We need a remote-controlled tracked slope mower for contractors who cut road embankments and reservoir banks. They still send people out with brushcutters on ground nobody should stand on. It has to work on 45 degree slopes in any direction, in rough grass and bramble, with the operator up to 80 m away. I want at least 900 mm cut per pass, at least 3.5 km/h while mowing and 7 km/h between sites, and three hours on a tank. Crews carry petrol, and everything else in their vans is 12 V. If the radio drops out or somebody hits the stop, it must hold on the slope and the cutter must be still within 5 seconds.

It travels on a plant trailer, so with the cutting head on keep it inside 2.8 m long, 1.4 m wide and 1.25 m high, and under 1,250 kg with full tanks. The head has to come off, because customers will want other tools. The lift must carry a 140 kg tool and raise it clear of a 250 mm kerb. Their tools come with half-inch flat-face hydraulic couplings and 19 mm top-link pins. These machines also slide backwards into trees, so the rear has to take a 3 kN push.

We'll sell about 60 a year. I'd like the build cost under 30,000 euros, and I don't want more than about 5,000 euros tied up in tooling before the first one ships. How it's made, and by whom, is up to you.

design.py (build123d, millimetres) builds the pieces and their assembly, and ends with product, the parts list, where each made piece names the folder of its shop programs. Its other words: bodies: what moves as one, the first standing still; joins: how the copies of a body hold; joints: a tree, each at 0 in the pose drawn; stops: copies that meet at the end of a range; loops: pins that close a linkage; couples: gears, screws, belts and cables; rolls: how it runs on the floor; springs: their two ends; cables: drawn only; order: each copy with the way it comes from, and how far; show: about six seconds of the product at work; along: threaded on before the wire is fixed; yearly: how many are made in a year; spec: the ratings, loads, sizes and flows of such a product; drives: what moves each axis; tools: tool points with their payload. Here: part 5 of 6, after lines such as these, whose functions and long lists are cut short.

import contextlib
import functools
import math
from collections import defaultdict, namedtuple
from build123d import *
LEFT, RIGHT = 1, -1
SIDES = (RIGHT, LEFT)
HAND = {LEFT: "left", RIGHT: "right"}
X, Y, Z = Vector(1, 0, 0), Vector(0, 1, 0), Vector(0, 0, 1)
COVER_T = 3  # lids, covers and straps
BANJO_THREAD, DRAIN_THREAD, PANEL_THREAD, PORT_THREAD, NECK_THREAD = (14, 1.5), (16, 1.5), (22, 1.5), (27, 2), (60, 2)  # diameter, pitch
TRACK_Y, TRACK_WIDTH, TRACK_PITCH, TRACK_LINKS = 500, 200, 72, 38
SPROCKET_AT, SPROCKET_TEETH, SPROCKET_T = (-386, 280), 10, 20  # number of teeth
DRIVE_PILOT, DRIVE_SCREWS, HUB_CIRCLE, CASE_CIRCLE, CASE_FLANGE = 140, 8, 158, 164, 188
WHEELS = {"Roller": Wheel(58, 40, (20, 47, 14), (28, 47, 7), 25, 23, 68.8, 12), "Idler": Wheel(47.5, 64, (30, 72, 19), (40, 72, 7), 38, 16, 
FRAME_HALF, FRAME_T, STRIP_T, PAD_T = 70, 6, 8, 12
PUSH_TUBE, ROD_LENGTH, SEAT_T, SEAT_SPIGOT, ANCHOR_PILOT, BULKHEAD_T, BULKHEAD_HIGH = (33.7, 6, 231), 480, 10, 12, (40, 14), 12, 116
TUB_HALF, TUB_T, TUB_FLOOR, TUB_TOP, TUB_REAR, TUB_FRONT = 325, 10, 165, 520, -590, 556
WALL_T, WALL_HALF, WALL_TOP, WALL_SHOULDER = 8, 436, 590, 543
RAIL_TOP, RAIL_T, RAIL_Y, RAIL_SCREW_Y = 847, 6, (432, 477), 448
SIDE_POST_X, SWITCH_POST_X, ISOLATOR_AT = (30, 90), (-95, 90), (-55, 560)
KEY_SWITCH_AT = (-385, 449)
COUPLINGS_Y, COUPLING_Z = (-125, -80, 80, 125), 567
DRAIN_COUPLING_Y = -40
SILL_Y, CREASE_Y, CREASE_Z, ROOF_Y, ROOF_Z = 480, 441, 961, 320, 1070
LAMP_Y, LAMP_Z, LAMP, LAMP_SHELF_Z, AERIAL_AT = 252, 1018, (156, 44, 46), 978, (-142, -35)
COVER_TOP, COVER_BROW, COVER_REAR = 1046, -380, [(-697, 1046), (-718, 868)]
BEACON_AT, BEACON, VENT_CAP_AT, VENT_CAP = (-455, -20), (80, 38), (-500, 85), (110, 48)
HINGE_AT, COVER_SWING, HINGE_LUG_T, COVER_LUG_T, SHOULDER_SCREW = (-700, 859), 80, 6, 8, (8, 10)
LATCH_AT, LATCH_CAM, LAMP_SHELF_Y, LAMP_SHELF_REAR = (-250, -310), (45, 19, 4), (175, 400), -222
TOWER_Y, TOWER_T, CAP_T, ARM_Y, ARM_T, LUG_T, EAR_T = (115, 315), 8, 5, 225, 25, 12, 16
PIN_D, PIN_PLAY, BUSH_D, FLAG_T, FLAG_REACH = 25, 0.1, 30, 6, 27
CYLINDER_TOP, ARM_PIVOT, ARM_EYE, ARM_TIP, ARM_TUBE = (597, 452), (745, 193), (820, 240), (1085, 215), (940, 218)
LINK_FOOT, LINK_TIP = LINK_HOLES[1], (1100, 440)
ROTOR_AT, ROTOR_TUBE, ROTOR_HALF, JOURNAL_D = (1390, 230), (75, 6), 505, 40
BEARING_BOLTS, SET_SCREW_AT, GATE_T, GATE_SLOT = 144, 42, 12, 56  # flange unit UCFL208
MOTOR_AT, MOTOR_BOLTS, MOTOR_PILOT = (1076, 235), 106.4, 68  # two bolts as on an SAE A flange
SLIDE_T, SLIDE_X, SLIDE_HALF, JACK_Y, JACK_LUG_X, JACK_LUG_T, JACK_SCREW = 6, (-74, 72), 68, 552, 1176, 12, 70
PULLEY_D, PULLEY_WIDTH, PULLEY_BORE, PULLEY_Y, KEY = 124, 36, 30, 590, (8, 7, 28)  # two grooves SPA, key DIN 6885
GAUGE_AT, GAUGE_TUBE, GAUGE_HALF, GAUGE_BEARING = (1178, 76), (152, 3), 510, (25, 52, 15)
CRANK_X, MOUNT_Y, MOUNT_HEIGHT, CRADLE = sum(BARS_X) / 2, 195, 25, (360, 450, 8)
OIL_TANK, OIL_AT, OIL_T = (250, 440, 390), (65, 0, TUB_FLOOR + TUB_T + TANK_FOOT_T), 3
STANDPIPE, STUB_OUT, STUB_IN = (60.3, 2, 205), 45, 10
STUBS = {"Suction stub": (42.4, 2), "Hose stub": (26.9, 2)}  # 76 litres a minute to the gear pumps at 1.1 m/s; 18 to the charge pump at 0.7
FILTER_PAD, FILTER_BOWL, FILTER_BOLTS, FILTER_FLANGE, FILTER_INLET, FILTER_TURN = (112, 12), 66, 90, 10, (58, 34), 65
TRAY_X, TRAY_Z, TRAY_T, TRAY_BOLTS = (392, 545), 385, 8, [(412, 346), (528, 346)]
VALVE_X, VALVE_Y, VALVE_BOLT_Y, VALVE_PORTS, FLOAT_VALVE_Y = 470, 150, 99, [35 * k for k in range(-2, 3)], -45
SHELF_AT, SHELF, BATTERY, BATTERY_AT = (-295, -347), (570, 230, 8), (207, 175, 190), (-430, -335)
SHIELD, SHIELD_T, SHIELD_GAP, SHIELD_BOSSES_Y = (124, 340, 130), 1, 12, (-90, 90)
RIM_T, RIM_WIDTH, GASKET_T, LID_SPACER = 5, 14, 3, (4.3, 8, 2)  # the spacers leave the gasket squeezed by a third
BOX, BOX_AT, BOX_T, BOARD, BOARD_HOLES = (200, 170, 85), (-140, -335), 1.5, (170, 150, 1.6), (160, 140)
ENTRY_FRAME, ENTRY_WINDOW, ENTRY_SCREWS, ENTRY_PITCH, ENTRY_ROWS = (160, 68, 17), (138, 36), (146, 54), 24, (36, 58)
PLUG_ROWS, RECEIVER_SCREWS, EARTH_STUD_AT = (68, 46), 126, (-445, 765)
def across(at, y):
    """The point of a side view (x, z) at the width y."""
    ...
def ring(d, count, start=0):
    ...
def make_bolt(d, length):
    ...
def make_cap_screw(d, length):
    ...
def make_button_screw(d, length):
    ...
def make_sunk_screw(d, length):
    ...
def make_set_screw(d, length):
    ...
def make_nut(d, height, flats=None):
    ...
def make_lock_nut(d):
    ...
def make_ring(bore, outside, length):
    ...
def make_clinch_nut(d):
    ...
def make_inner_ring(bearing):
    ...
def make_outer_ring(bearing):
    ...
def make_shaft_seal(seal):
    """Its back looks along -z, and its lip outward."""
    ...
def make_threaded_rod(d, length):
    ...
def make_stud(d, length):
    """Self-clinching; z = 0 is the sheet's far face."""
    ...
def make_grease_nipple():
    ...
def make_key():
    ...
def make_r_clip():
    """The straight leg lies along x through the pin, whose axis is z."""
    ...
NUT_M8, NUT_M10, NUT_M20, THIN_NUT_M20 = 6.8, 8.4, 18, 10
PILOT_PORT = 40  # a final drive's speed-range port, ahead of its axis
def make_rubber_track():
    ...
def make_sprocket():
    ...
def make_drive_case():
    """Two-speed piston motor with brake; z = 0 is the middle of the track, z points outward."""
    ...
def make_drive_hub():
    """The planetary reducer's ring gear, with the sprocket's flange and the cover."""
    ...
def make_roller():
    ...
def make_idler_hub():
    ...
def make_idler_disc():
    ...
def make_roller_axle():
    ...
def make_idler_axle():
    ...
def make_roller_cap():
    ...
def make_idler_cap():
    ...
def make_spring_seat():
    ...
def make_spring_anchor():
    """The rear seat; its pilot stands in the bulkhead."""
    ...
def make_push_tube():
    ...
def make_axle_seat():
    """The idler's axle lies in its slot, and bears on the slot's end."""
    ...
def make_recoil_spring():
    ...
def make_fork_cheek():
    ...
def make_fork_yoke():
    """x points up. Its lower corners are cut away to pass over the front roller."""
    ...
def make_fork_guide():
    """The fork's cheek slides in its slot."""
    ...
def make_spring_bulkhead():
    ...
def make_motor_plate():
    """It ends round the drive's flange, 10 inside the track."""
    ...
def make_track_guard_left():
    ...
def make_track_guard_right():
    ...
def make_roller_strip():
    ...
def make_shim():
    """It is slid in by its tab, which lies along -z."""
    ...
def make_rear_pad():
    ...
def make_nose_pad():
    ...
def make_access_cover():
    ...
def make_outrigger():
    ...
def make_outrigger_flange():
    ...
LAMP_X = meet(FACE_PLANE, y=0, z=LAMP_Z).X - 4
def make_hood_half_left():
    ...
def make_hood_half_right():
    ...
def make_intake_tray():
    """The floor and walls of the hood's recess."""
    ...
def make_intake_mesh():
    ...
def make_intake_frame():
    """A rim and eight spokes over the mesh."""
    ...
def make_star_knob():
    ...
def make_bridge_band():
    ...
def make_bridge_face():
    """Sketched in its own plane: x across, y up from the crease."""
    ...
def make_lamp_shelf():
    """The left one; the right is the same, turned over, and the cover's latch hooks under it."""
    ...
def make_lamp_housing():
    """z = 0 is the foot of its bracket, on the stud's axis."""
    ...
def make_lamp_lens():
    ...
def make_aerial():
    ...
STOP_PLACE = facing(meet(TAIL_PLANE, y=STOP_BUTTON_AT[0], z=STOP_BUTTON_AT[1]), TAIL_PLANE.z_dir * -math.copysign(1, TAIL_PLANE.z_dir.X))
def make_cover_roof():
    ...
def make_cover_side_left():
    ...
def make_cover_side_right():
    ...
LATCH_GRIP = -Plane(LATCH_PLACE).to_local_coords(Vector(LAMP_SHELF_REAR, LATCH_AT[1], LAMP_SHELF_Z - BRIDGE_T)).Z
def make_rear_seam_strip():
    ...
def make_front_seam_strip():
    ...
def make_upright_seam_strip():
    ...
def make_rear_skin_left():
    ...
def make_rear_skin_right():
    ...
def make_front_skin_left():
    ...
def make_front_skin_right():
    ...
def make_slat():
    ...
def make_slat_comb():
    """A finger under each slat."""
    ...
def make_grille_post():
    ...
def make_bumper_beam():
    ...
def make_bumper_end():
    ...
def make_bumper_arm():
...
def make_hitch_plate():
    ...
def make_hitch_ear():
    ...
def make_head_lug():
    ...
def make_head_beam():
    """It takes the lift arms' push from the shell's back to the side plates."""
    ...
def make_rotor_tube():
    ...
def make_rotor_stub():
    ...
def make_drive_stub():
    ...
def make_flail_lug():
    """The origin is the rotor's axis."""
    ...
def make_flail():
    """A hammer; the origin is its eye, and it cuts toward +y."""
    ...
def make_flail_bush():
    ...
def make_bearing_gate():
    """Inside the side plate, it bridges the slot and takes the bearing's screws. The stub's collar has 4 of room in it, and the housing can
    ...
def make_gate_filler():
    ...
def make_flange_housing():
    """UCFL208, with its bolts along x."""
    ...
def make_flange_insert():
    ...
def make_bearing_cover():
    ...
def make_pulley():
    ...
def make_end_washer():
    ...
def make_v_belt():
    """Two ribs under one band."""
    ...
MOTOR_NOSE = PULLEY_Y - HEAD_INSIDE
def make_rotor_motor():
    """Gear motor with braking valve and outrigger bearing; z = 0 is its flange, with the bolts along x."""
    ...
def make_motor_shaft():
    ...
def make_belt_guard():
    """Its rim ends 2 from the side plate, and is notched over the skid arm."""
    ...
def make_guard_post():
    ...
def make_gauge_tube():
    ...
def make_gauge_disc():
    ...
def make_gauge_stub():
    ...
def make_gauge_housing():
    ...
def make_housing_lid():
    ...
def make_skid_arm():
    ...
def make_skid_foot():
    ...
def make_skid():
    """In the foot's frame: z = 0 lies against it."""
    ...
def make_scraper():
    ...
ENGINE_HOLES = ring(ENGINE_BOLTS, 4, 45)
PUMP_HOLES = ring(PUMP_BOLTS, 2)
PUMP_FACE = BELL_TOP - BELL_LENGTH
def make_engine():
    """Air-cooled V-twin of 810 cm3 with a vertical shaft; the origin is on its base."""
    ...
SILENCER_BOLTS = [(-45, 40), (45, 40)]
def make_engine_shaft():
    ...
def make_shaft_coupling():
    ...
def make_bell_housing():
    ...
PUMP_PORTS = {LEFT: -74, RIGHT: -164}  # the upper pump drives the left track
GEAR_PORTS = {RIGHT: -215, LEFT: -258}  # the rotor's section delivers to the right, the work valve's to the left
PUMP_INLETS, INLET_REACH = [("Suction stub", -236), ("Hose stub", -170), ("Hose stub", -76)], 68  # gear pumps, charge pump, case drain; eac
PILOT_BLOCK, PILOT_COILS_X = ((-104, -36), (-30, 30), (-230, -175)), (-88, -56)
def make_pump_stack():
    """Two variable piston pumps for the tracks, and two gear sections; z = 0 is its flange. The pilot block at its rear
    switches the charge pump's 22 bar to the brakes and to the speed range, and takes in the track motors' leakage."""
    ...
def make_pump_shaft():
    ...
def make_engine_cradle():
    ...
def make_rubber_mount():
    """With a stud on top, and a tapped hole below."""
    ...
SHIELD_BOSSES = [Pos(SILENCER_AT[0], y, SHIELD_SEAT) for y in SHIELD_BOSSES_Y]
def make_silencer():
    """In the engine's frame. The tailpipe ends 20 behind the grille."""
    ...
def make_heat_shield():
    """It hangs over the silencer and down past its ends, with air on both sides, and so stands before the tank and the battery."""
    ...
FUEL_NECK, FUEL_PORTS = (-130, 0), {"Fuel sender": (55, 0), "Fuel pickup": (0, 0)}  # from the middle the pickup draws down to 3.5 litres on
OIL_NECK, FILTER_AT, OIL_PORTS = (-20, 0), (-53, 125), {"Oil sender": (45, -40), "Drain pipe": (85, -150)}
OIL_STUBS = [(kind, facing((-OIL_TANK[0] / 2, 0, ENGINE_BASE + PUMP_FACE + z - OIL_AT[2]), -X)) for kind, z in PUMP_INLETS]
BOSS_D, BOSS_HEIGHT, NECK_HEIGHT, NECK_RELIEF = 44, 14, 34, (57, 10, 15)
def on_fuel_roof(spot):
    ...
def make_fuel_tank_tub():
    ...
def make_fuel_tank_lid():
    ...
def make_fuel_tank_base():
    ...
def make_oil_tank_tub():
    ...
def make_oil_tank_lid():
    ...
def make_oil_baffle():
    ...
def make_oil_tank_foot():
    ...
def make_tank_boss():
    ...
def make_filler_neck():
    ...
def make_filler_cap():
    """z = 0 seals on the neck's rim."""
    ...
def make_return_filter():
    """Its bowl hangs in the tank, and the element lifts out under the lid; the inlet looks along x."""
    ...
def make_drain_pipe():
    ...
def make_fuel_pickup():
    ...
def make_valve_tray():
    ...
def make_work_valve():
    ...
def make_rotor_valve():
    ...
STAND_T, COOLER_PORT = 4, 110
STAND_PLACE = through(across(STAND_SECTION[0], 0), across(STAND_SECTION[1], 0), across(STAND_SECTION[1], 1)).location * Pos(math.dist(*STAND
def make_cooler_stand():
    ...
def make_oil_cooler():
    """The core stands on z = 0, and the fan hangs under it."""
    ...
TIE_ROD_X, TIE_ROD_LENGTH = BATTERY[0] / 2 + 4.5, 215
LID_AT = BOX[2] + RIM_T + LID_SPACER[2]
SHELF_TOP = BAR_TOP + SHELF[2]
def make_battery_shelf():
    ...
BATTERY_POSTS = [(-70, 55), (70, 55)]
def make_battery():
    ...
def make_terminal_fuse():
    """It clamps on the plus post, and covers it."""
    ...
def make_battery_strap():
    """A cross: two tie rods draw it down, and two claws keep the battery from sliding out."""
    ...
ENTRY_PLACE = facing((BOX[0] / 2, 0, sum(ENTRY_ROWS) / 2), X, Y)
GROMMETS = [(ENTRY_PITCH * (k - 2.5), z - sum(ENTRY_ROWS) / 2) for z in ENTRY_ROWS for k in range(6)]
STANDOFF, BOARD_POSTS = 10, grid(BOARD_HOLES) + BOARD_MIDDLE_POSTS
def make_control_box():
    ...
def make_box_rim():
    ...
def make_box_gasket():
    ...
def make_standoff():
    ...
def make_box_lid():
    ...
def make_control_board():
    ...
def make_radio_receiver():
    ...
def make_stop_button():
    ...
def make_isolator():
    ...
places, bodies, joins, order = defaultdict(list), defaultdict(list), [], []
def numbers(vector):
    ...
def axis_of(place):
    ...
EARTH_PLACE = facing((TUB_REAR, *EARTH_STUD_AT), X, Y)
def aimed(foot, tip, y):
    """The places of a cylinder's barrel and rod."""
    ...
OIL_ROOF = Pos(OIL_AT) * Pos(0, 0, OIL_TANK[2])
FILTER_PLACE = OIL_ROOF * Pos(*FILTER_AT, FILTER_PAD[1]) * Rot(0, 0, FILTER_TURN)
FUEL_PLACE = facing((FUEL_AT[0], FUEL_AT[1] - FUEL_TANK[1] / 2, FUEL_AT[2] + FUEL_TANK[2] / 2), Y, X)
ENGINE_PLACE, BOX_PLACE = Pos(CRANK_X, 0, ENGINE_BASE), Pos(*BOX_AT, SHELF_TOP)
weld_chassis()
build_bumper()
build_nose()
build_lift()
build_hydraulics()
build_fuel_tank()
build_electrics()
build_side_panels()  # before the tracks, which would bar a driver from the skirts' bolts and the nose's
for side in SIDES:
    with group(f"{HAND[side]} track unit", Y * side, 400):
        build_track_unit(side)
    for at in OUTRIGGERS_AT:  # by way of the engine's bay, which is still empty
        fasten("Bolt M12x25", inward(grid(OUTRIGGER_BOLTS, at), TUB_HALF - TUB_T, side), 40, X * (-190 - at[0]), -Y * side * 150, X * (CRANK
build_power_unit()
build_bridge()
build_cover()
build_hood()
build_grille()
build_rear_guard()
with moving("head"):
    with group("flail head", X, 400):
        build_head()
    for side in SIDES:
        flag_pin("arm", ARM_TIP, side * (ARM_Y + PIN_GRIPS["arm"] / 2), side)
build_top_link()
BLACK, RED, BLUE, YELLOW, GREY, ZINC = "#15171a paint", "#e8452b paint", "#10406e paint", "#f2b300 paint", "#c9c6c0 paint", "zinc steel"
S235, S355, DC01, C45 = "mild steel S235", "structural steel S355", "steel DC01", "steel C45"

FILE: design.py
MADE = {
    (S235, BLACK): ["Tub", "Rear wall", "Fender", "Rear post", "Side post", "Switch post", "Rail left", "Rail right", "Cross bar", "Belly guard", "Track guard left",
                    "Track guard right", "Access cover", "Tower cap",
                    "Bumper beam", "Bumper end", "Engine cradle", "Valve tray", "Cooler stand", "Battery shelf", "Oil tank tub", "Oil tank lid",
                    "Oil baffle", "Oil tank foot", "Fuel tank base", "Tank boss", "Filler neck", "Standpipe", "Suction stub", "Hose stub", "Filter pad",
                    "Hinge lug", "Stay lug", "Spill rim"],
    (S355, BLACK): ["Front wall", "Nose ear", "Motor plate", "Outrigger", "Outrigger flange", "Fork guide", "Spring bulkhead", "Roller strip", "Rear pad", "Nose pad",
                    "Fork yoke", "Fork cheek", "Axle seat", "Push tube", "Idler hub", "Nose back", "Link plate", "Cylinder lug",
                    "Tower inner wall", "Tower outer wall", "Tower face", "Pivot lug", "Lift arm", "Cross tube", "Rotor tube", "Rotor stub", "Drive stub", "Flail lug",
                    "Bumper arm", "Bumper ear", "Rear guard arm", "Rear guard bar"],
    (C45, BLACK): ["Roller", "Pulley"],
    ("wear steel 450 HB", BLACK): ["Sprocket", "Idler disc"],
    (C45, ZINC): ["Roller axle", "Idler axle"],
    (C45, "blackened steel"): ["Flail bush"],
    (S355, ZINC): ["Tower pin", "Arm pin", "Link pin", "Pin flag", "End washer"],
    ("free-cutting steel 11SMnPb30", ZINC): ["Roller cap", "Idler cap", "Spring seat", "Spring anchor", "Guard post", "Hood stud", "Bridge stud"],
    (S235, ZINC): ["Motor slide"],
    ("spring steel", "blackened steel"): ["Recoil spring"],
    ("phosphor bronze", "bronze"): ["Arm bush"],
    (DC01, RED): ["Hood half left", "Hood half right", "Intake tray", "Cover roof", "Cover side left", "Cover side right", "Rear skin left", "Rear skin right",
                  "Front skin left", "Front skin right",
                  "Rear seam strip", "Front seam strip", "Upright seam strip", "Air duct", "Duct front"],
    (S235, RED): ["Cover lug"],
    (DC01, BLUE): ["Bridge band"],
    (DC01, BLACK): ["Bridge face", "Lamp shelf", "Intake frame", "Fuel tank tub", "Fuel tank lid"],
    ("stainless steel 304", "stainless steel"): ["Heat shield"],
    (DC01, GREY): ["Slat", "Short slat", "Control box", "Box lid"],
    (S235, GREY): ["Grille post", "Slat comb", "Box rim"],
    (DC01, ZINC): ["Bearing cover", "Flap strip", "Battery strap", "Shim", "Nose shim"],
    (S235, YELLOW): ["Head shell", "Head hood", "Head cheek", "Flange bar", "Hitch plate", "Gauge tube", "Gauge disc", "Gauge housing", "Housing lid", "Scraper",
                     "Skid foot", "Gate filler"],
    (S355, YELLOW): ["Head side left", "Head side right", "Head beam", "Head lug", "Hitch ear", "Bearing gate", "Skid arm", "Gauge stub", "Jack lug"],
    (DC01, YELLOW): ["Belt guard"],
    ("wear steel 450 HB", "#232c3a paint"): ["Skid"],
    ("alloy steel 42CrMo4", "blackened steel"): ["Flail"],
    ("rubber NR", "black rubber"): ["Rubber flap"],
    ("foam", "black rubber"): ["Box gasket", "Duct seal"],
    ("FR4", "green"): ["Control board"],
}
pieces = {name: {"folder": name.lower().replace(" ", "_"), "material": material, "finish": finish} for (material, finish), names in MADE.items() for name in names}


def thread(size, start, end, male=False):
    d, pitch = size if isinstance(size, tuple) else (size, {3: 0.5, 6: 1, 8: 1.25, 10: 1.5, 12: 1.75, 20: 2.5}[size])
    return {"male": male, "d": d, "pitch": pitch, "from": list(start), "to": list(end)}


def stub(size, length):
    return [thread(size, (0, 0, 0), (0, 0, -length), True)]


def unit(name, grams, finish, material="steel", threads=None, **words):
    return {"bought": name, "grams": grams, "finish": finish, "material": material, **({"threads": threads} if threads else {}), **words}


# Bolts are class 8.8; those of the flails, sprockets and final drives are 10.9, which their names don't say
STANDARDS = {"Bolt": "ISO4017", "Cap screw": "ISO4762", "Button screw": "ISO7380", "Set screw": "ISO4026", "Sunk screw": "ISO10642", "Lock nut": "ISO10511",
             "Nut": "ISO4032", "Thin nut": "ISO4035", "Washer": "ISO7089", "Clinch nut": "CLINCH", "Stud": "STUD"}
for name in places:
    kind, _, size = name.rpartition(" ")
    if kind in STANDARDS:
        pieces[name] = {"bought": f"{STANDARDS[kind]} {size}", "finish": ZINC}

FINAL_DRIVE = "hydraulic final drive: two-speed piston motor 19 / 9.5 cm3, planetary reducer 25:1, spring-applied brake"
LIFT_CYLINDER = "hydraulic cylinder 40 / 22 x 88, double-acting, nitrided rod, 180 bar"
TILT_CYLINDER = "hydraulic top link cylinder 50 / 28 x 70, double-acting, 180 bar"
ROTOR_MOTOR = "hydraulic gear motor 16 cm3, 180 bar, with braking valve 90 bar, anti-cavitation check and outrigger bearing"
ENGINE = ("petrol motor, air-cooled V-twin engine 810 cm3, 20.8 kW, vertical shaft, fuel injection, electronic governor with speed input, electric start, "
          "12 V 20 A alternator, take-off with 30 A fuse")
PUMP = "hydraulic pump stack: tandem variable piston 2 x 14 cm3 with charge pump 22 bar and two pilot solenoid valves 12 V, gear sections 15 and 6 cm3, SAE A"
STAY = "gas spring 8 / 18, 250 N, stroke 185, with eyes and friction brake"
LATCH = "quarter-turn latch M22 for a square key, long housing, with friction ring"
LAMP_UNIT = "LED work lamp 12 V 18 W, six lenses"
CASE_HOLES, HUB_HOLES = ring(CASE_CIRCLE, DRIVE_SCREWS, 22.5), ring(HUB_CIRCLE, DRIVE_SCREWS)
pieces.update({
    "Rubber track": unit("rubber track belt 200 x 72 x 38, steel cords and cores", 31000, "black rubber", "rubber"),
    "Final drive case": unit(FINAL_DRIVE, 15000, BLACK, threads=[thread(10, (*p, -FRAME_HALF), (*p, 18 - FRAME_HALF)) for p in CASE_HOLES]),
    "Final drive hub": unit(FINAL_DRIVE, 9000, BLACK, threads=[thread(8, (*p, -SPROCKET_T / 2), (*p, -SPROCKET_T / 2 - 16)) for p in HUB_HOLES]),
    "Roller bearing inner ring": unit("ball bearing 6204-2RS", 35, "steel"),
    "Roller bearing outer ring": unit("ball bearing 6204-2RS", 71, "steel"),
    "Idler bearing inner ring": unit("ball bearing 6306-2RS", 115, "steel"),
    "Idler bearing outer ring": unit("ball bearing 6306-2RS", 235, "steel"),
    "Roller seal": unit("radial shaft seal DIN 3760, 28 x 47 x 7, NBR", 14, "black rubber", "rubber NBR"),
    "Idler seal": unit("radial shaft seal DIN 3760, 40 x 72 x 7, NBR", 32, "black rubber", "rubber NBR"),
    "Gauge bearing inner ring": unit("ball bearing 6205-2RS", 45, "steel"),
    "Gauge bearing outer ring": unit("ball bearing 6205-2RS", 83, "steel"),
    "Tension rod": {"bought": f"ROD M20x{ROD_LENGTH}", "finish": ZINC},
    "Tie rod": {"bought": f"ROD M8x{TIE_ROD_LENGTH}", "finish": ZINC},
    "Large washer M12": unit("large washer ISO 7093, 13 x 37 x 3", 22, ZINC),
    "Large washer M10": unit("large washer ISO 7093, 10.5 x 30 x 2.5", 12, ZINC),
    "Type plate": unit("self-adhesive aluminium type plate, blank", 10, "aluminium", "aluminium"),
    "Tube plug": unit("ribbed rubber plug for tube 60 x 5", 22, "black rubber", "rubber"),
    "Nose screw": {"bought": "ISO7380 M8x12", "finish": "blackened steel"},
    "Standoff": unit(f"blind self-clinching standoff M3 x {STANDOFF}", 1, ZINC, threads=[thread(3, (0, 0, STANDOFF), (0, 0, STANDOFF - 7))]),
    "Lid spacer": unit("spacer ring 4.3 x 8 x 2", 0.6, ZINC),
    "Sealing washer": unit("bonded seal washer M6, steel with an NBR lip, 6.7 x 11 x 1", 0.5, ZINC),
    "Lock washer": unit("wedge-locking washer pair M10, DIN 25201", 2.5, ZINC),
    "Weld nut": unit("weld nut M12, DIN 929", 14, "steel", threads=[thread(12, (0, 0, 0), (0, 0, 10))]),
    "Weld nut M20": unit("weld nut M20", 64, "steel", threads=[thread(20, (0, 0, 0), (0, 0, NUT_M20))]),
    "Bulkhead nut": unit("bulkhead lock nut M22 x 1.5", 24, ZINC, threads=[thread(PANEL_THREAD, (0, 0, 0), (0, 0, 8))]),
    "Grease nipple": unit("grease nipple M6, DIN 71412", 3, ZINC, threads=stub(6, 5.5)),
    "Hose grommet": unit("rubber grommet for a hole of 76", 25, "black rubber", "rubber"),
    "Terminal fuse": unit("battery terminal clamp with 150 A fuse and insulating cover", 110, "red plastic", "PA6"),
    "Drain pipe": unit("drain pipe with elbow and bonded seal", 260, ZINC, threads=stub(PORT_THREAD, 14)),
    "R-clip": unit("R-clip, spring wire 4, DIN 11024", 20, ZINC, "spring steel", flexible=True),
    "Key": unit("parallel key DIN 6885 A 8 x 7 x 28", 12, "steel"),
    "Lift barrel": unit(LIFT_CYLINDER, 1700, BLACK),
    "Lift rod": unit(LIFT_CYLINDER, 1100, "blackened steel", threads=[thread(8, (0, side * LUG_GAP / 2, -FLAG_REACH),
            (0, side * PIN_GRIPS["arm"] / 2, -FLAG_REACH)) for side in SIDES]),
    "Tilt barrel": unit(TILT_CYLINDER, 3200, BLACK, threads=[thread(BANJO_THREAD, (PORT_HEIGHT, 0, z), (PORT_HEIGHT - 13, 0, z)) for z in TILT_PORTS]),
    "Tilt valve": unit("double pilot check valve with banjo eyes and hose elbows, 180 bar", 1200, ZINC),
    "Banjo bolt": unit("banjo bolt M14 x 1.5, DIN 7643", 45, ZINC, threads=[thread(BANJO_THREAD, (0, 0, -BANJO_HEIGHT + 2), (0, 0, -BANJO_HEIGHT - 10), True)]),
    "Tilt rod": unit(TILT_CYLINDER, 1900, "chrome"),
    "Quick coupling": unit("flat-face quick coupling 1/2 inch, ISO 16028, with bulkhead stub", 650, ZINC, threads=stub(PANEL_THREAD, 26)),
    "Drain coupling": unit("flat-face quick coupling 3/8 inch, ISO 16028, with bulkhead stub", 330, ZINC, threads=stub(DRAIN_THREAD, 26)),
    "Drain coupling nut": unit("bulkhead lock nut M16 x 1.5", 11, ZINC, threads=[thread(DRAIN_THREAD, (0, 0, 0), (0, 0, 6))]),
    "Flange bearing housing": unit("flange bearing unit UCFL208", 1240, YELLOW, "cast iron"),
    "Flange bearing insert": unit("flange bearing unit UCFL208", 360, "steel",
                                  threads=[thread(8, *(numbers((turn * Pos(r, 0, SET_SCREW_AT)).position) for r in (JOURNAL_D / 2, 26.5))) for turn in SET_SCREW_TURNS]),
    "Rotor motor": unit(ROTOR_MOTOR, 6200, BLACK, "cast iron", [thread(10, (side * MOTOR_BOLTS / 2, 0, 0), (side * MOTOR_BOLTS / 2, 0, -16)) for side in SIDES]),
    "Rotor motor shaft": unit(ROTOR_MOTOR, 1300, "steel", threads=[thread(10, (0, 0, MOTOR_NOSE + PULLEY_WIDTH - 1), (0, 0, MOTOR_NOSE + PULLEY_WIDTH - 29))]),
    "V-belt": unit("banded V-belt 2 x XPA 1000", 270, "black rubber", "rubber"),
    "Engine": unit(ENGINE, 38200, "#33363a paint", "aluminium", [thread(10, (*p, 0), (*p, 28)) for p in ENGINE_HOLES] + [thread(8, (-170, y, z), (-148, y, z)) for y,
            z in SILENCER_BOLTS]),
    "Engine shaft": unit(ENGINE, 1800, "steel"),
    "Silencer": unit("exhaust silencer with manifold and double-walled tailpipe, for the 810 cm3 V-twin", 5000, "stainless steel", "stainless steel",
                     [thread(6, numbers(boss.position), numbers(boss.position - Z * SHIELD_GAP)) for boss in SHIELD_BOSSES]),
    "Shaft coupling": unit("flexible jaw coupling, size 28, bores 28.575 and 22, keyed", 1100, "steel"),
    "Bell housing": unit("bell housing, engine pilot 100 H7 and circle 184 to SAE A", 2200, "aluminium", "aluminium",
                         [thread(10, (*p, PUMP_FACE), (*p, PUMP_FACE + 22)) for p in PUMP_HOLES]),
    "Pump stack": unit(PUMP, 23300, "#27405c paint", "cast iron"),
    "Pump shaft": unit(PUMP, 700, "steel"),
    "Rubber mount": unit("rubber mount 50 x 25 with an M10 stud and an M10 hole", 130, "black rubber",
                         threads=[thread(10, (0, 0, 0), (0, 0, 10)), thread(10, (0, 0, MOUNT_HEIGHT), (0, 0, MOUNT_HEIGHT + 22), True)]),
    "Filler cap": unit("filler cap with breather and rollover valve, M60 x 2", 70, "black plastic", "PA6", [thread(NECK_THREAD, (0, 0, 0), (0, 0, -16))]),
    "Return filter": unit("tank-top return filter 10 micron, 100 litres a minute, with two-bolt flange and O-ring", 1200, "aluminium", "aluminium"),
    "Drain plug": unit("magnetic drain plug M27 x 2 with bonded seal", 130, ZINC, threads=stub(PORT_THREAD, 14)),
    "Oil sender": unit("resistive level and temperature sender, stem 300, three leads", 260, "brass", "brass", stub(PORT_THREAD, 14)),
    "Fuel sender": unit("resistive level sender, stem 420, two leads", 300, "brass", "brass", stub(PORT_THREAD, 14)),
    "Fuel pickup": unit("fuel pickup with shut-off valve", 220, "brass", "brass", stub(PORT_THREAD, 14)),
    "Work valve": unit("hydraulic valve block: two 4/3 solenoid valves and a double 2/2 float valve, 12 V 18 W, flow regulators 3 litres a minute, pilot checks, relief 180 bar",
                       9500, ZINC),
    "Rotor valve": unit("hydraulic valve block: soft-start solenoid valve 12 V 18 W for the rotor, 60 litres a minute, relief 180 bar", 5500, ZINC),
    "Oil cooler": unit("oil cooler with fan 12 V 90 W and thermostat", 7500, "aluminium", "aluminium"),
    "Battery": unit("starter battery 12 V 45 Ah, AGM", 13000, "black plastic", "PP"),
    "Radio receiver": unit("radio receiver 2.4 GHz, 12 V, with two safety relays, range 100 m", 450, "#d9a400 plastic", "PA6"),
    "Aerial": unit("aerial 2.4 GHz", 15, "dark grey plastic", "ABS", stub(6, 8)),
    "Cable entry": unit("split cable entry frame with gasket and twelve slit grommets, IP65", 120, "dark grey plastic", "PA6"),
    "Earth stud": unit("weld stud M8 x 16, ISO 13918", 7, "steel", threads=[thread(8, (0, 0, 0), (0, 0, 16), True)]),
    "Earth lug": unit("tinned copper cable lug 25 mm2, M8", 14, "tin", "copper"),
    "Shoulder screw": unit("shoulder screw ISO 7379, 8 x 10, M6", 11, "blackened steel", threads=stub(6, 11)),
    "Stay tube": unit(STAY, 170, BLACK),
    "Stay rod": unit(STAY, 110, "blackened steel"),
    "Latch housing": unit(LATCH, 60, BLACK, "zinc", stub(PANEL_THREAD, 18)),
    "Latch spindle": unit(LATCH, 45, ZINC, "zinc", [thread(6, *((0, 0, z - LATCH_GRIP - LATCH_CAM[2]) for z in (0.3, 12.3)))]),
    "Latch cam": unit("cam 45 for a quarter-turn latch, square 8", 28, ZINC),
    "Beacon": unit("LED flashing beacon 12 V 6 W, low, with hollow stud M22", 140, "#e88a10 plastic", "PC", stub(PANEL_THREAD, 16)),
    "Vent cap": unit("mushroom vent 110 with thread M60 x 2", 90, "dark grey plastic", "PA6", stub(NECK_THREAD, 14)),
    "Vent nut": unit("lock nut M60 x 2", 14, "black plastic", "PA6", [thread(NECK_THREAD, (0, 0, 0), (0, 0, 8))]),
    "Window trim": unit("rubber edge trim for 2 mm sheet, cut to length", 25, "black rubber", "rubber NBR"),
    "Panel nut": unit("lock nut M22 x 1.5", 4, "black plastic", "PA6", [thread(PANEL_THREAD, (0, 0, 0), (0, 0, 6))]),
    "Stop button": unit("emergency stop button 22 mm, two break contacts", 60, "red plastic", "PA6", stub(PANEL_THREAD, 20)),
    "Isolator": unit("battery isolator switch 12 V 150 A", 160, "red plastic", "PA6", stub(PANEL_THREAD, 20)),
    "Key switch": unit("key switch 12 V 15 A, off - on - reset", 90, "dark grey plastic", "zinc", stub(PANEL_THREAD, 20)),
    "Lamp housing": unit(LAMP_UNIT, 330, BLACK, "aluminium", stub(8, 16)),
    "Lamp lens": unit(LAMP_UNIT, 20, "#f0e6ea plastic", "PC"),
    "Star knob": unit("star knob 40 with stud M6 x 14", 25, "black plastic", "PA6", stub(6, 14)),
    "Intake mesh": unit("woven wire mesh, 1 mm, cut to size", 180, "#27303a paint"),
})


# ---------------------------------------------------------------- hoses and loom
# Rails: 12 V battery (45 Ah, charged at 20 A by the engine) > terminal fuse 150 A > isolator > starter > the engine's fused take-off > board J1, fuse F1 30 A.
#        Minus goes to the engine and, by a strap, to the chassis; the board's mounting holes are isolated.
#        12 V keyed: fuse F2 3 A and key switch J2, for the receiver J4 and the stop chain. 5 V logic: U1, 0.1 A.
#        12 V drive: relays K1 and K2 in series, fuse F3 20 A. Each coil has a channel of its own through the stop button J3 and the receiver's safety relays J4.
#        When either drops, all valves close, the pumps centre, the brakes apply, the rotor is braked and the ignition is cut. They hold themselves, so only
#        the key's reset closes them again, and only if the controller, which reads both channels and both contacts, has seen each of them open.
# Every output switches the plus side, so that a lead chafed to earth starts nothing; those of the drive rail have a resetting fuse each, and are read back.
# Pumps J5: four swash solenoids of 1.2 A, brake release and speed range of 1.5 A. Work valve J6: raise, lower, tilt in, tilt out and float, 1.5 A each.
# Rotor valve J7, 1.5 A. Engine J10: ignition and starter relays, the governor's speed input, and the oil pressure switch. Beacon 0.5 A, in the stop button's lead J3.
# Fan J8, 7.5 A, and lamps J9, 3 A: fuse F4 15 A, ahead of the relays. Oil level and temperature J11, fuel level J12: analogue inputs. No two plugs are alike.
cables = []


def clipped(d, *corners):
    """A way along the frame: straight runs between the corners, and bends of 3.3 diameters' radius."""
    corners = [Vector(c) for c in corners]
    ways = [(b - a).normalized() for a, b in zip(corners, corners[1:])]
    points = [("frame", corners[0], ways[0])]
    for corner, come, go in zip(corners[1:], ways, ways[1:]):
        leg = 3.3 * d * math.tan(math.radians(come.get_angle(go)) / 2)
        points += [("frame", corner - come * leg, come), ("frame", corner + go * leg, go)]
    return points + [("frame", corners[-1], ways[-1])]


def cable(d, points, finish="black rubber"):
    cables.append({"d": d, "finish": finish, "through": [[body, numbers(Vector(at)), numbers(Vector(way).normalized())] for body, at, way in points]})


def lay(d, *corners, finish="black rubber"):
    cable(d, clipped(d, *corners), finish)


def point(place, *local):
    return (place * Pos(*local)).position


def lead(grommet, lane, *corners, d=7):
    """From its plug on the board, through its grommet and forward to x = lane; gives the points of its way."""
    mouth = point(BOX_PLACE * ENTRY_PLACE, *GROMMETS[grommet])
    x = BOX_AT[0] + PLUG_ROWS[grommet // 6]
    return clipped(d, (x, mouth.Y, SHELF_TOP + STANDOFF + BOARD[2]), (x, mouth.Y, mouth.Z), (lane, mouth.Y, mouth.Z), *corners)

def lay_hoses():
    pump = ENGINE_PLACE * Pos(0, 0, PUMP_FACE)
    rear_port = lambda side, k: Vector(VALVE_X - 52, side * VALVE_Y + VALVE_PORTS[k], TRAY_Z + 36)
    behind = lambda port, x: (x, port.Y, port.Z)
    drive_port = lambda side, dx, dz: Vector(SPROCKET_AT[0] + dx, side * (TRACK_Y - 231), SPROCKET_AT[1] + dz)
    for side in SIDES:
        for way in SIDES:  # each track's closed loop
            start, end = point(pump, way * 18, side * 80, PUMP_PORTS[side]), drive_port(side, way * 22, 22)
            lay(18, start, start + Y * side * 40, end - Y * side * 40, end)
        flank = side * PILOT_BLOCK[1][1]
        for port in (drive_port(side, 22, -22), drive_port(side, PILOT_PORT, 0)):  # brake release and speed range
            lay(10, (port.X, flank, port.Z), port)
        drain = drive_port(side, -22, -22)
        lay(10, drain, drain - Y * side * 60, (drain.X + 26, 3 * flank, drain.Z), (drain.X + 26, flank, drain.Z))
    for (kind, z), (_, place) in zip(PUMP_INLETS, OIL_STUBS):  # straight from the tank, which stands ahead of them
        lay(round(STUBS[kind][0] + 10), point(Pos(OIL_AT) * place, 0, 0, STUB_OUT), point(pump, INLET_REACH, 0, z))

    lane = (OIL_TANK[1] / 2 + TUB_HALF - TUB_T) / 2 - 5  # between the tank and the tub's wall
    for side, d, port in ((RIGHT, 25, rear_port(RIGHT, 1)), (LEFT, 16, rear_port(LEFT, 0))):
        start = point(pump, 0, side * 58, GEAR_PORTS[side])
        lay(d, start, (start.X, side * lane, start.Z), (250, side * lane, start.Z), behind(port, 315), port)
    lay(16, (VALVE_X, VALVE_Y - 88, port.Z), (VALVE_X, 88 - VALVE_Y, port.Z))
    cooler = lambda side, depth: [point(STAND_PLACE, -side * COOLER_PORT, side * y, z) for y, z in ((172, 22), (lane, 22), (lane, -depth))]
    port = rear_port(RIGHT, 0)
    lay(25, *cooler(RIGHT, 140), behind(port, 290), port)
    lay(25, *cooler(LEFT, 175), point(FILTER_PLACE, FILTER_INLET[0], 0, FILTER_INLET[1]))

    for side in SIDES:
        way, (barrel, _) = aimed(CYLINDER_TOP, ARM_EYE, side * ARM_Y)
        for k, mouth in enumerate(barrel * port for port in LIFT_PORTS):
            port, low, wall = rear_port(LEFT, 2 + side + k), 322 - 25 * k, Vector(TUB_FRONT, side * (ARM_Y + 8), 345 - 27 * k)
            run = [(368, port.Y, low - 28), (368, wall.Y, low - 28)] if side == RIGHT else [(368, port.Y, low)]
            cable(13, clipped(13, port, behind(port, 368), *run, (510, wall.Y, low), wall) + [(f"{HAND[side]} lift barrel", mouth.position, -axis_of(mouth))])

    inside, outside = TUB_FRONT + WALL_T - 26, TUB_FRONT + WALL_T
    tips = [Vector(outside + 200, y, COUPLING_Z) for y in COUPLINGS_Y]
    for y in COUPLINGS_Y:
        lay(19 if y < 0 else 13, (inside, y, COUPLING_Z), (VALVE_X - 10, y, COUPLING_Z), (VALVE_X - 10, y, TRAY_Z + 74))
    way, (link, _) = aimed(LINK_FOOT, LINK_TIP, 0)
    for k, side in enumerate(SIDES):  # the tool's hoses are in spiral wrap
        x, tip = MOTOR_AT[0] - side * 18, tips[k]
        cable(26, [("frame", tip, X), ("head", (x - 55, tip.Y, 566), X - 0.15 * Z), ("head", (x + 36, tip.Y + 12 - 14 * k, 445), -Z),
                   ("head", (x + 20, tip.Y + 125, 330), Y), ("head", (x, 230, 335), Y), ("head", (x, HEAD_INSIDE - 143, MOTOR_AT[1] + 56), Y)])
        tip, elbow = tips[3 - k], point(link, ELBOW[0], -side * 10, ELBOW[1])
        cable(16, [("frame", tip, X), ("frame", (830 - 14 * k, tip.Y, 570), X), ("top link", (950 - 14 * k, tip.Y + 30, 495), X - 0.8 * Z),
                   ("top link", (1020 - 18 * k, tip.Y + 40 + 8 * k, 470), X),
                   ("top link", (1085 - 22 * k, tip.Y / 2 + 18 + 8 * k, 505), -Y + 0.4 * Z), ("top link", elbow + way * 45, -way), ("top link", elbow, -way)])
    # the rotor motor's case drain: from the tank to its own coupling, and on with the tool's other hoses
    port, y, x = point(OIL_ROOF, *OIL_PORTS["Drain pipe"], BOSS_HEIGHT + 28) + X * 24, DRAIN_COUPLING_Y, MOTOR_AT[0]
    lay(13, port, behind(port, 215), (330, y, 535), (470, y, COUPLING_Z), (inside, y, COUPLING_Z))
    cable(13, [("frame", (outside + DRAIN_COUPLING_LENGTH, y, COUPLING_Z), X), ("frame", (780, -52, 570), X), ("head", (x - 100, -58, 585), X), ("head", (x + 50, -72, 450), -Z),
               ("head", (x + 38, 20, 358), Y), ("head", (x - 45, 215, 345), (-0.2, 1, -0.2)), ("head", across(MOTOR_AT, HEAD_INSIDE - 149), Y)])


def lay_loom():
    low, high = (SHELF_TOP + z for z in ENTRY_ROWS)
    run = lambda *way, d=7: cable(d, lead(*way, d=d))
    minus, plus = (Vector(BATTERY_AT[0] + x, BATTERY_AT[1] + y, SHELF_TOP + BATTERY[2] + 16) for x, y in BATTERY_POSTS)
    isolator = across(ISOLATOR_AT, RAIL_Y[0] + 1 + RAIL_T - 50)
    lay(10, plus + Z * 10, plus + Z * 55, (-45, plus.Y, 782), (-45, 300, 782), (isolator.X, 335, 660), isolator + Vector(0, -50, 6), isolator + Z * 6, finish="red plastic")
    lay(10, isolator - Z * 6, isolator - Vector(0, 100, 6), (-62, 240, 634), (-62, -225, 634), (-250, -225, 634), (-280, -185, 665), point(ENGINE_PLACE, -24, -182, 92),
        finish="red plastic")
    lay(10, minus, minus + Z * 60, (-440, -215, 810), (-440, -215, 720), (-440, -124, 720))
    lug = point(EARTH_PLACE, 30, 0, 6)
    lay(10, minus - Vector(9, 0, 8), (-584, minus.Y, minus.Z - 8), (lug.X, -360, lug.Z), lug)  # earth strap
    run(11, 8, (8, -215, high), (-350, -215, high), point(ENGINE_PLACE, -60, -195, 70), d=8)  # supply
    run(10, 24, (24, -60, high), (CRANK_X + 120, -60, high))  # engine
    sender, pickup = (point(FUEL_PLACE * on_fuel_roof(p), 0, 0, BOSS_HEIGHT + 20) for p in FUEL_PORTS.values())
    run(9, 40, (40, -170, 620), (-88, -110, 620), (-88, 212, 620), (CRANK_X, 212, 620), (CRANK_X, 212, sender.Z), sender - Y * 60, sender - Y * 10)
    lay(10, pickup - Y * 7, (pickup.X, 195, pickup.Z), (-330, 195, 740), (-330, 145, 740))  # fuel hose
    lamp = Vector(LAMP_X - LAMP[2], -LAMP_Y, LAMP_Z - 10)
    run(8, 56, (56, -347, 880), (-245, lamp.Y, 880), (-245, lamp.Y, lamp.Z), lamp)
    lay(7, *((LAMP_X - LAMP[2] / 2, side * (LAMP_Y - LAMP[0] / 2), LAMP_Z + 7) for side in SIDES))
    (x, z), button = HINGE_AT, point(STOP_PLACE, 0, 0, -38)  # the cover's lead twists along the hinge's axis
    cable(8, lead(7, 30, (30, -371, 820), (-560, -385, 820), (x, -385, z), (x, -350, z), d=8)
          + [("cover", (x, -290, z), Y), ("cover", (button.X, button.Y, z + 45), Z), ("cover", button - Z * 11, Z)])
    cable(5, [("cover", point(STOP_PLACE, 0, 0, -48), -axis_of(STOP_PLACE)), ("cover", (-540, -110, 960), X + Y), ("cover", (*BEACON_AT, COVER_TOP - 16), Z)])
    receiver = [point(BOX_PLACE, 59, side * 25, LID_AT + COVER_T + 22) for side in SIDES]
    run(6, 8, receiver[0] + X * 89, receiver[0])
    lay(4, receiver[1], receiver[1] + X * 50, (-30, -310, 935), (-141, -100, 935), (-141, AERIAL_AT[1], 935), (*AERIAL_AT, ROOF_Z - 8))
    coil = lambda x, side, z: point(ENGINE_PLACE, x, side * 100, PUMP_FACE + z)
    run(5, 14, (14, -275, 490), (CRANK_X, -275, 490), coil(0, -1.7, -36), coil(0, -1.16, -36))
    for side in SIDES:
        lay(7, coil(16, side, -36), coil(65, side, -36), coil(65, side, -126), coil(16, side, -126))
    lay(7, coil(-16, RIGHT, -36), coil(-70, RIGHT, -36), coil(-70, LEFT, -36), coil(-16, LEFT, -36))
    for side, x in zip(SIDES, PILOT_COILS_X):
        lay(5, coil(-16, side, -126), coil(x, side, -126), coil(x, 0.15 * side, PILOT_BLOCK[2][1] + 40))
    sender = point(OIL_ROOF, *OIL_PORTS["Oil sender"], BOSS_HEIGHT + 20)
    run(4, 28, (28, -110, low), (sender.X, -110, sender.Z), sender - Y * 10)
    fan = point(STAND_PLACE, 0, -50, -58)
    run(3, 42, (42, -205, low), (fan.X, -205, fan.Z), fan)
    valve = lambda side, x: Vector(VALVE_X - x, side * (VALVE_Y + 14), TRAY_Z + 84)
    run(2, 56, (56, -240, low), (215, -235, 560), (250, -150, 500), valve(LEFT, 150), valve(LEFT, 70))
    lay(7, valve(LEFT, -50) - Y * 19, (530, VALVE_Y + FLOAT_VALVE_Y, 480), (530, VALVE_Y + FLOAT_VALVE_Y, TRAY_Z + 54))
    run(1, 70, (70, -290, low), (215, -280, 520), (260, -175, 478), valve(RIGHT, 130), valve(RIGHT, 70))
    run(0, 100, (330, *KEY_SWITCH_AT), (TUB_FRONT + WALL_T - 45, *KEY_SWITCH_AT))


lay_hoses()
lay_loom()

if __name__ == "__main__":
    assembly = Compound(children=[
        *[place * make_tub() for place in places["Tub"]],  # Tub
        *[place * make_front_wall() for place in places["Front wall"]],  # Front wall
        *[place * make_rear_wall() for place in places["Rear wall"]],  # Rear wall
        *[place * make_nose_ear() for place in places["Nose ear"]],  # Nose ear
        *[place * make_fender() for place in places["Fender"]],  # Fender
        *[place * make_rear_post() for place in places["Rear post"]],  # Rear post
        *[place * make_side_post() for place in places["Side post"]],  # Side post
        *[place * make_rail_right() for place in places["Rail right"]],  # Rail right
        *[place * make_switch_post() for place in places["Switch post"]],  # Switch post
        *[place * make_rail_left() for place in places["Rail left"]],  # Rail left
        *[place * make_cross_bar() for place in places["Cross bar"]],  # Cross bar
        *[place * make_belly_guard() for place in places["Belly guard"]],  # Belly guard
        *[place * make_bolt(8, 16) for place in places["Bolt M8x16"]],  # Bolt M8x16
        *[place * make_bumper_beam() for place in places["Bumper beam"]],  # Bumper beam
        *[place * make_bumper_arm() for place in places["Bumper arm"]],  # Bumper arm
        *[place * make_bumper_end() for place in places["Bumper end"]],  # Bumper end
        *[place * make_bumper_ear() for place in places["Bumper ear"]],  # Bumper ear
        *[place * make_rear_guard_bar() for place in places["Rear guard bar"]],  # Rear guard bar
        *[place * make_rear_guard_arm() for place in places["Rear guard arm"]],  # Rear guard arm
        *[place * make_lock_nut(12) for place in places["Lock nut M12"]],  # Lock nut M12
        *[place * make_motor_plate() for place in places["Motor plate"]],  # Motor plate
        *[place * make_outrigger() for place in places["Outrigger"]],  # Outrigger
        *[place * make_outrigger_flange() for place in places["Outrigger flange"]],  # Outrigger flange
        *[place * make_fork_guide() for place in places["Fork guide"]],  # Fork guide
        *[place * make_spring_bulkhead() for place in places["Spring bulkhead"]],  # Spring bulkhead
        *[place * make_track_guard_right() for place in places["Track guard right"]],  # Track guard right
        *[place * make_roller_strip() for place in places["Roller strip"]],  # Roller strip
        *[place * make_rear_pad() for place in places["Rear pad"]],  # Rear pad
        *[place * make_nose_pad() for place in places["Nose pad"]],  # Nose pad
        *[place * make_drive_case() for place in places["Final drive case"]],  # Final drive case
        *[place * make_drive_hub() for place in places["Final drive hub"]],  # Final drive hub
        *[place * make_sprocket() for place in places["Sprocket"]],  # Sprocket
        *[place * make_cap_screw(8, 35) for place in places["Cap screw M8x35"]],  # Cap screw M8x35
        *[place * make_fork_yoke() for place in places["Fork yoke"]],  # Fork yoke
        *[place * make_fork_cheek() for place in places["Fork cheek"]],  # Fork cheek
        *[place * make_threaded_rod(20, ROD_LENGTH) for place in places["Tension rod"]],  # Tension rod
        *[place * make_spring_seat() for place in places["Spring seat"]],  # Spring seat
        *[place * make_idler_hub() for place in places["Idler hub"]],  # Idler hub
        *[place * make_idler_disc() for place in places["Idler disc"]],  # Idler disc
        *[place * make_idler_axle() for place in places["Idler axle"]],  # Idler axle
        *[place * make_sunk_screw(10, 35) for place in places["Sunk screw M10x35"]],  # Sunk screw M10x35
        *[place * make_recoil_spring() for place in places["Recoil spring"]],  # Recoil spring
        *[place * make_roller() for place in places["Roller"]],  # Roller
        *[place * make_roller_axle() for place in places["Roller axle"]],  # Roller axle
        *[place * make_ring(13, 37, 3) for place in places["Large washer M12"]],  # Large washer M12
        *[place * make_bolt(12, 40) for place in places["Bolt M12x40"]],  # Bolt M12x40
        *[place * make_access_cover() for place in places["Access cover"]],  # Access cover
        *[place * make_bolt(6, 10) for place in places["Bolt M6x10"]],  # Bolt M6x10
        *[place * make_rubber_track() for place in places["Rubber track"]],  # Rubber track
        *[place * make_bolt(12, 25) for place in places["Bolt M12x25"]],  # Bolt M12x25
        *[place * make_track_guard_left() for place in places["Track guard left"]],  # Track guard left
        *[place * make_nose_back() for place in places["Nose back"]],  # Nose back
        *[place * make_nut(12, 10, 19) for place in places["Weld nut"]],  # Weld nut
        *[place * make_link_plate() for place in places["Link plate"]],  # Link plate
        *[place * make_cylinder_lug() for place in places["Cylinder lug"]],  # Cylinder lug
        *[place * make_tower_inner_wall() for place in places["Tower inner wall"]],  # Tower inner wall
        *[place * make_tower_cap() for place in places["Tower cap"]],  # Tower cap
        *[place * make_tower_face() for place in places["Tower face"]],  # Tower face
        *[place * make_tower_outer_wall() for place in places["Tower outer wall"]],  # Tower outer wall
        *[place * make_pivot_lug() for place in places["Pivot lug"]],  # Pivot lug
        *[place * make_bolt(12, 30) for place in places["Bolt M12x30"]],  # Bolt M12x30
        *[place * make_hose_grommet() for place in places["Hose grommet"]],  # Hose grommet
        *[place * make_ring(17, 30, 3) for place in places["Washer M16"]],  # Washer M16
        *[place * make_bolt(16, 30) for place in places["Bolt M16x30"]],  # Bolt M16x30
        *[place * make_lift_barrel() for place in places["Lift barrel"]],  # Lift barrel
        *[place * make_lift_rod() for place in places["Lift rod"]],  # Lift rod
        *[place * make_pin_flag() for place in places["Pin flag"]],  # Pin flag
        *[place * make_tower_pin() for place in places["Tower pin"]],  # Tower pin
        *[place * make_cross_tube() for place in places["Cross tube"]],  # Cross tube
        *[place * make_lift_arm() for place in places["Lift arm"]],  # Lift arm
        *[place * make_arm_bush() for place in places["Arm bush"]],  # Arm bush
        *[place * make_tube_plug() for place in places["Tube plug"]],  # Tube plug
        *[place * make_arm_pin() for place in places["Arm pin"]],  # Arm pin
        *[place * make_grease_nipple() for place in places["Grease nipple"]],  # Grease nipple
        *[place * make_oil_tank_tub() for place in places["Oil tank tub"]],  # Oil tank tub
        *[place * make_oil_baffle() for place in places["Oil baffle"]],  # Oil baffle
        *[place * make_oil_tank_lid() for place in places["Oil tank lid"]],  # Oil tank lid
        *[place * make_oil_tank_foot() for place in places["Oil tank foot"]],  # Oil tank foot
        *[place * make_filler_neck() for place in places["Filler neck"]],  # Filler neck
        *[place * make_tank_boss() for place in places["Tank boss"]],  # Tank boss
        *[place * make_filler_cap() for place in places["Filler cap"]],  # Filler cap
        *[place * make_return_filter() for place in places["Return filter"]],  # Return filter
        *[place * make_drain_pipe() for place in places["Drain pipe"]],  # Drain pipe
        *[place * make_valve_tray() for place in places["Valve tray"]],  # Valve tray
        *[place * make_bolt(8, 20) for place in places["Bolt M8x20"]],  # Bolt M8x20
        *[place * make_work_valve() for place in places["Work valve"]],  # Work valve
        *[place * make_rotor_valve() for place in places["Rotor valve"]],  # Rotor valve
        *[place * make_cap_screw(8, 20) for place in places["Cap screw M8x20"]],  # Cap screw M8x20
        *[place * make_quick_coupling() for place in places["Quick coupling"]],  # Quick coupling
        *[place * make_nut(22, 8, 30) for place in places["Bulkhead nut"]],  # Bulkhead nut
        *[place * make_cooler_stand() for place in places["Cooler stand"]],  # Cooler stand
        *[place * make_clinch_nut(6) for place in places["Clinch nut M6"]],  # Clinch nut M6
        *[place * make_oil_cooler() for place in places["Oil cooler"]],  # Oil cooler
        *[place * make_bolt(6, 12) for place in places["Bolt M6x12"]],  # Bolt M6x12
        *[place * make_bolt(6, 20) for place in places["Bolt M6x20"]],  # Bolt M6x20
        *[place * make_fuel_tank_tub() for place in places["Fuel tank tub"]],  # Fuel tank tub
        *[place * make_fuel_tank_lid() for place in places["Fuel tank lid"]],  # Fuel tank lid
        *[place * make_fuel_tank_base() for place in places["Fuel tank base"]],  # Fuel tank base
        *[place * make_heat_shield() for place in places["Heat shield"]],  # Heat shield
        *[place * make_fuel_pickup() for place in places["Fuel pickup"]],  # Fuel pickup
        *[place * make_rubber_mount() for place in places["Rubber mount"]],  # Rubber mount
        *[place * make_engine() for place in places["Engine"]],  # Engine
        *[place * make_engine_shaft() for place in places["Engine shaft"]],  # Engine shaft
        *[place * make_shaft_coupling() for place in places["Shaft coupling"]],  # Shaft coupling
        *[place * make_engine_cradle() for place in places["Engine cradle"]],  # Engine cradle
        *[place * make_bell_housing() for place in places["Bell housing"]],  # Bell housing
        *[place * make_bolt(10, 45) for place in places["Bolt M10x45"]],  # Bolt M10x45
        *[place * make_pump_stack() for place in places["Pump stack"]],  # Pump stack
        *[place * make_pump_shaft() for place in places["Pump shaft"]],  # Pump shaft
        *[place * make_bolt(10, 30) for place in places["Bolt M10x30"]],  # Bolt M10x30
        *[place * make_silencer() for place in places["Silencer"]],  # Silencer
        *[place * make_lock_nut(10) for place in places["Lock nut M10"]],  # Lock nut M10
        *[place * make_battery_shelf() for place in places["Battery shelf"]],  # Battery shelf
        *[place * make_threaded_rod(8, TIE_ROD_LENGTH) for place in places["Tie rod"]],  # Tie rod
        *[place * make_battery() for place in places["Battery"]],  # Battery
        *[place * make_terminal_fuse() for place in places["Terminal fuse"]],  # Terminal fuse
        *[place * make_battery_strap() for place in places["Battery strap"]],  # Battery strap
        *[place * make_lock_nut(8) for place in places["Lock nut M8"]],  # Lock nut M8
        *[place * make_control_box() for place in places["Control box"]],  # Control box
        *[place * make_box_rim() for place in places["Box rim"]],  # Box rim
        *[place * make_standoff() for place in places["Standoff"]],  # Standoff
        *[place * make_ring(6.7, 11, 1) for place in places["Sealing washer"]],  # Sealing washer
        *[place * make_button_screw(6, 10) for place in places["Button screw M6x10"]],  # Button screw M6x10
        *[place * make_control_board() for place in places["Control board"]],  # Control board
        *[place * make_button_screw(3, 6) for place in places["Button screw M3x6"]],  # Button screw M3x6
        *[place * make_box_gasket() for place in places["Box gasket"]],  # Box gasket
        *[place * make_ring(*LID_SPACER) for place in places["Lid spacer"]],  # Lid spacer
        *[place * make_box_lid() for place in places["Box lid"]],  # Box lid
        *[place * make_stud(4, 12) for place in places["Stud M4x12"]],  # Stud M4x12
        *[place * make_radio_receiver() for place in places["Radio receiver"]],  # Radio receiver
        *[place * make_lock_nut(4) for place in places["Lock nut M4"]],  # Lock nut M4
        *[place * make_button_screw(4, 10) for place in places["Button screw M4x10"]],  # Button screw M4x10
        *[place * make_isolator() for place in places["Isolator"]],  # Isolator
        *[place * make_nut(22, 6, 28) for place in places["Panel nut"]],  # Panel nut
        *[place * make_key_switch() for place in places["Key switch"]],  # Key switch
        *[place * make_hood_half_right() for place in places["Hood half right"]],  # Hood half right
        *[place * make_hood_half_left() for place in places["Hood half left"]],  # Hood half left
        *[place * make_intake_tray() for place in places["Intake tray"]],  # Intake tray
        *[place * make_clinch_nut(4) for place in places["Clinch nut M4"]],  # Clinch nut M4
        *[place * make_intake_mesh() for place in places["Intake mesh"]],  # Intake mesh
        *[place * make_intake_frame() for place in places["Intake frame"]],  # Intake frame
        *[place * make_star_knob() for place in places["Star knob"]],  # Star knob
        *[place * make_button_screw(8, 12) for place in places["Nose screw"]],  # Nose screw
        *[place * make_bridge_band() for place in places["Bridge band"]],  # Bridge band
        *[place * make_bridge_face() for place in places["Bridge face"]],  # Bridge face
        *[place * make_lamp_shelf() for place in places["Lamp shelf"]],  # Lamp shelf
        *[place * make_lamp_housing() for place in places["Lamp housing"]],  # Lamp housing
        *[place * make_lamp_lens() for place in places["Lamp lens"]],  # Lamp lens
        *[place * make_aerial() for place in places["Aerial"]],  # Aerial
        *[place * make_nut(6, 5.2) for place in places["Nut M6"]],  # Nut M6
        *[place * make_cover_roof() for place in places["Cover roof"]],  # Cover roof
        *[place * make_cover_side_right() for place in places["Cover side right"]],  # Cover side right
        *[place * make_cover_side_left() for place in places["Cover side left"]],  # Cover side left
        *[place * make_stop_button() for place in places["Stop button"]],  # Stop button
        *[place * make_slat() for place in places["Slat"]],  # Slat
        *[place * make_slat_comb() for place in places["Slat comb"]],  # Slat comb
        *[place * make_grille_post() for place in places["Grille post"]],  # Grille post
        *[place * make_cap_screw(6, 12) for place in places["Cap screw M6x12"]],  # Cap screw M6x12
        *[place * make_rear_skin_right() for place in places["Rear skin right"]],  # Rear skin right
        *[place * make_rear_seam_strip() for place in places["Rear seam strip"]],  # Rear seam strip
        *[place * make_upright_seam_strip() for place in places["Upright seam strip"]],  # Upright seam strip
        *[place * make_front_skin_right() for place in places["Front skin right"]],  # Front skin right
        *[place * make_front_seam_strip() for place in places["Front seam strip"]],  # Front seam strip
        *[place * make_rear_skin_left() for place in places["Rear skin left"]],  # Rear skin left
        *[place * make_front_skin_left() for place in places["Front skin left"]],  # Front skin left
        *[place * make_head_shell() for place in places["Head shell"]],  # Head shell
        *[place * make_head_beam() for place in places["Head beam"]],  # Head beam
        *[place * make_head_side_right() for place in places["Head side right"]],  # Head side right
        *[place * make_flange_bar() for place in places["Flange bar"]],  # Flange bar
        *[place * make_head_lug() for place in places["Head lug"]],  # Head lug
        *[place * make_head_side_left() for place in places["Head side left"]],  # Head side left
        *[place * make_bolt(8, 60) for place in places["Bolt M8x60"]],  # Bolt M8x60
        *[place * make_bolt(8, 25) for place in places["Bolt M8x25"]],  # Bolt M8x25
        *[place * make_hitch_plate() for place in places["Hitch plate"]],  # Hitch plate
        *[place * make_hitch_ear() for place in places["Hitch ear"]],  # Hitch ear
        *[place * make_rotor_tube() for place in places["Rotor tube"]],  # Rotor tube
        *[place * make_rotor_stub() for place in places["Rotor stub"]],  # Rotor stub
        *[place * make_drive_stub() for place in places["Drive stub"]],  # Drive stub
        *[place * make_flail_lug() for place in places["Flail lug"]],  # Flail lug
        *[place * make_flail() for place in places["Flail"]],  # Flail
        *[place * make_flail_bush() for place in places["Flail bush"]],  # Flail bush
        *[place * make_bolt(12, 60) for place in places["Bolt M12x60"]],  # Bolt M12x60
        *[place * make_bearing_gate() for place in places["Bearing gate"]],  # Bearing gate
        *[place * make_gate_filler() for place in places["Gate filler"]],  # Gate filler
        *[place * make_flange_housing() for place in places["Flange bearing housing"]],  # Flange bearing housing
        *[place * make_flange_insert() for place in places["Flange bearing insert"]],  # Flange bearing insert
        *[place * make_set_screw(8, 8) for place in places["Set screw M8x8"]],  # Set screw M8x8
        *[place * make_ring(13, 24, 2.5) for place in places["Washer M12"]],  # Washer M12
        *[place * make_bearing_cover() for place in places["Bearing cover"]],  # Bearing cover
        *[place * make_rotor_motor() for place in places["Rotor motor"]],  # Rotor motor
        *[place * make_motor_shaft() for place in places["Rotor motor shaft"]],  # Rotor motor shaft
        *[place * make_ring(10.5, 20, 2) for place in places["Washer M10"]],  # Washer M10
        *[place * make_key() for place in places["Key"]],  # Key
        *[place * make_pulley() for place in places["Pulley"]],  # Pulley
        *[place * make_end_washer() for place in places["End washer"]],  # End washer
        *[place * make_ring(10.7, 16.6, 2.5) for place in places["Lock washer"]],  # Lock washer
        *[place * make_v_belt() for place in places["V-belt"]],  # V-belt
        *[place * make_guard_post() for place in places["Guard post"]],  # Guard post
        *[place * make_gauge_tube() for place in places["Gauge tube"]],  # Gauge tube
        *[place * make_gauge_disc() for place in places["Gauge disc"]],  # Gauge disc
        *[place * make_gauge_stub() for place in places["Gauge stub"]],  # Gauge stub
        *[place * make_skid_arm() for place in places["Skid arm"]],  # Skid arm
        *[place * make_skid_foot() for place in places["Skid foot"]],  # Skid foot
        *[place * make_skid() for place in places["Skid"]],  # Skid
        *[place * make_sunk_screw(8, 25) for place in places["Sunk screw M8x25"]],  # Sunk screw M8x25
        *[place * make_gauge_housing() for place in places["Gauge housing"]],  # Gauge housing
        *[place * make_inner_ring(GAUGE_BEARING) for place in places["Gauge bearing inner ring"]],  # Gauge bearing inner ring
        *[place * make_outer_ring(GAUGE_BEARING) for place in places["Gauge bearing outer ring"]],  # Gauge bearing outer ring
        *[place * make_housing_lid() for place in places["Housing lid"]],  # Housing lid
        *[place * make_button_screw(6, 50) for place in places["Button screw M6x50"]],  # Button screw M6x50
        *[place * make_scraper() for place in places["Scraper"]],  # Scraper
        *[place * make_bolt(10, 25) for place in places["Bolt M10x25"]],  # Bolt M10x25
        *[place * make_belt_guard() for place in places["Belt guard"]],  # Belt guard
        *[place * make_head_hood() for place in places["Head hood"]],  # Head hood
        *[place * make_head_cheek() for place in places["Head cheek"]],  # Head cheek
        *[place * make_rubber_flap() for place in places["Rubber flap"]],  # Rubber flap
        *[place * make_flap_strip() for place in places["Flap strip"]],  # Flap strip
        *[place * make_tilt_barrel() for place in places["Tilt barrel"]],  # Tilt barrel
        *[place * make_tilt_rod() for place in places["Tilt rod"]],  # Tilt rod
        *[place * make_link_pin() for place in places["Link pin"]],  # Link pin
        *[place * make_r_clip() for place in places["R-clip"]],  # R-clip
        *[place * make_tilt_valve() for place in places["Tilt valve"]],  # Tilt valve
        *[place * make_banjo_bolt() for place in places["Banjo bolt"]],  # Banjo bolt
        *[place * make_cap_screw(10, 35) for place in places["Cap screw M10x35"]],  # Cap screw M10x35
        *[place * make_inner_ring(WHEELS["Roller"].bearing) for place in places["Roller bearing inner ring"]],  # Roller bearing inner ring
        *[place * make_outer_ring(WHEELS["Roller"].bearing) for place in places["Roller bearing outer ring"]],  # Roller bearing outer ring
        *[place * make_inner_ring(WHEELS["Idler"].bearing) for place in places["Idler bearing inner ring"]],  # Idler bearing inner ring
        *[place * make_outer_ring(WHEELS["Idler"].bearing) for place in places["Idler bearing outer ring"]],  # Idler bearing outer ring
        *[place * make_shaft_seal(WHEELS["Roller"].seal) for place in places["Roller seal"]],  # Roller seal
        *[place * make_shaft_seal(WHEELS["Idler"].seal) for place in places["Idler seal"]],  # Idler seal
        *[place * make_roller_cap() for place in places["Roller cap"]],  # Roller cap
        *[place * make_idler_cap() for place in places["Idler cap"]],  # Idler cap

        *[place * make_spring_anchor() for place in places["Spring anchor"]],  # Spring anchor
        *[place * make_push_tube() for place in places["Push tube"]],  # Push tube
        *[place * make_axle_seat() for place in places["Axle seat"]],  # Axle seat
        *[place * make_shim() for place in places["Shim"]],  # Shim
        *[place * make_nose_shim() for place in places["Nose shim"]],  # Nose shim
        *[place * make_nut(20, NUT_M20) for place in places["Weld nut M20"]],  # Weld nut M20
        *[place * make_nut(20, NUT_M20) for place in places["Nut M20"]],  # Nut M20
        *[place * make_nut(20, THIN_NUT_M20) for place in places["Thin nut M20"]],  # Thin nut M20
        *[place * make_lock_nut(20) for place in places["Lock nut M20"]],  # Lock nut M20
        *[place * make_ring(8.4, 16, 1.6) for place in places["Washer M8"]],  # Washer M8
        *[place * make_type_plate() for place in places["Type plate"]],  # Type plate
        *[place * make_motor_slide() for place in places["Motor slide"]],  # Motor slide
        *[place * make_jack_lug() for place in places["Jack lug"]],  # Jack lug
        *[place * make_ring(15, 28, 2.5) for place in places["Washer M14"]],  # Washer M14
        *[place * make_bolt(14, 35) for place in places["Bolt M14x35"]],  # Bolt M14x35
        *[place * make_nut(8, NUT_M8) for place in places["Nut M8"]],  # Nut M8
        *[place * make_nut(10, NUT_M10) for place in places["Nut M10"]],  # Nut M10
        *[place * make_bolt(10, JACK_SCREW) for place in places["Bolt M10x70"]],  # Bolt M10x70
        *[place * make_ring(10.5, 30, 2.5) for place in places["Large washer M10"]],  # Large washer M10
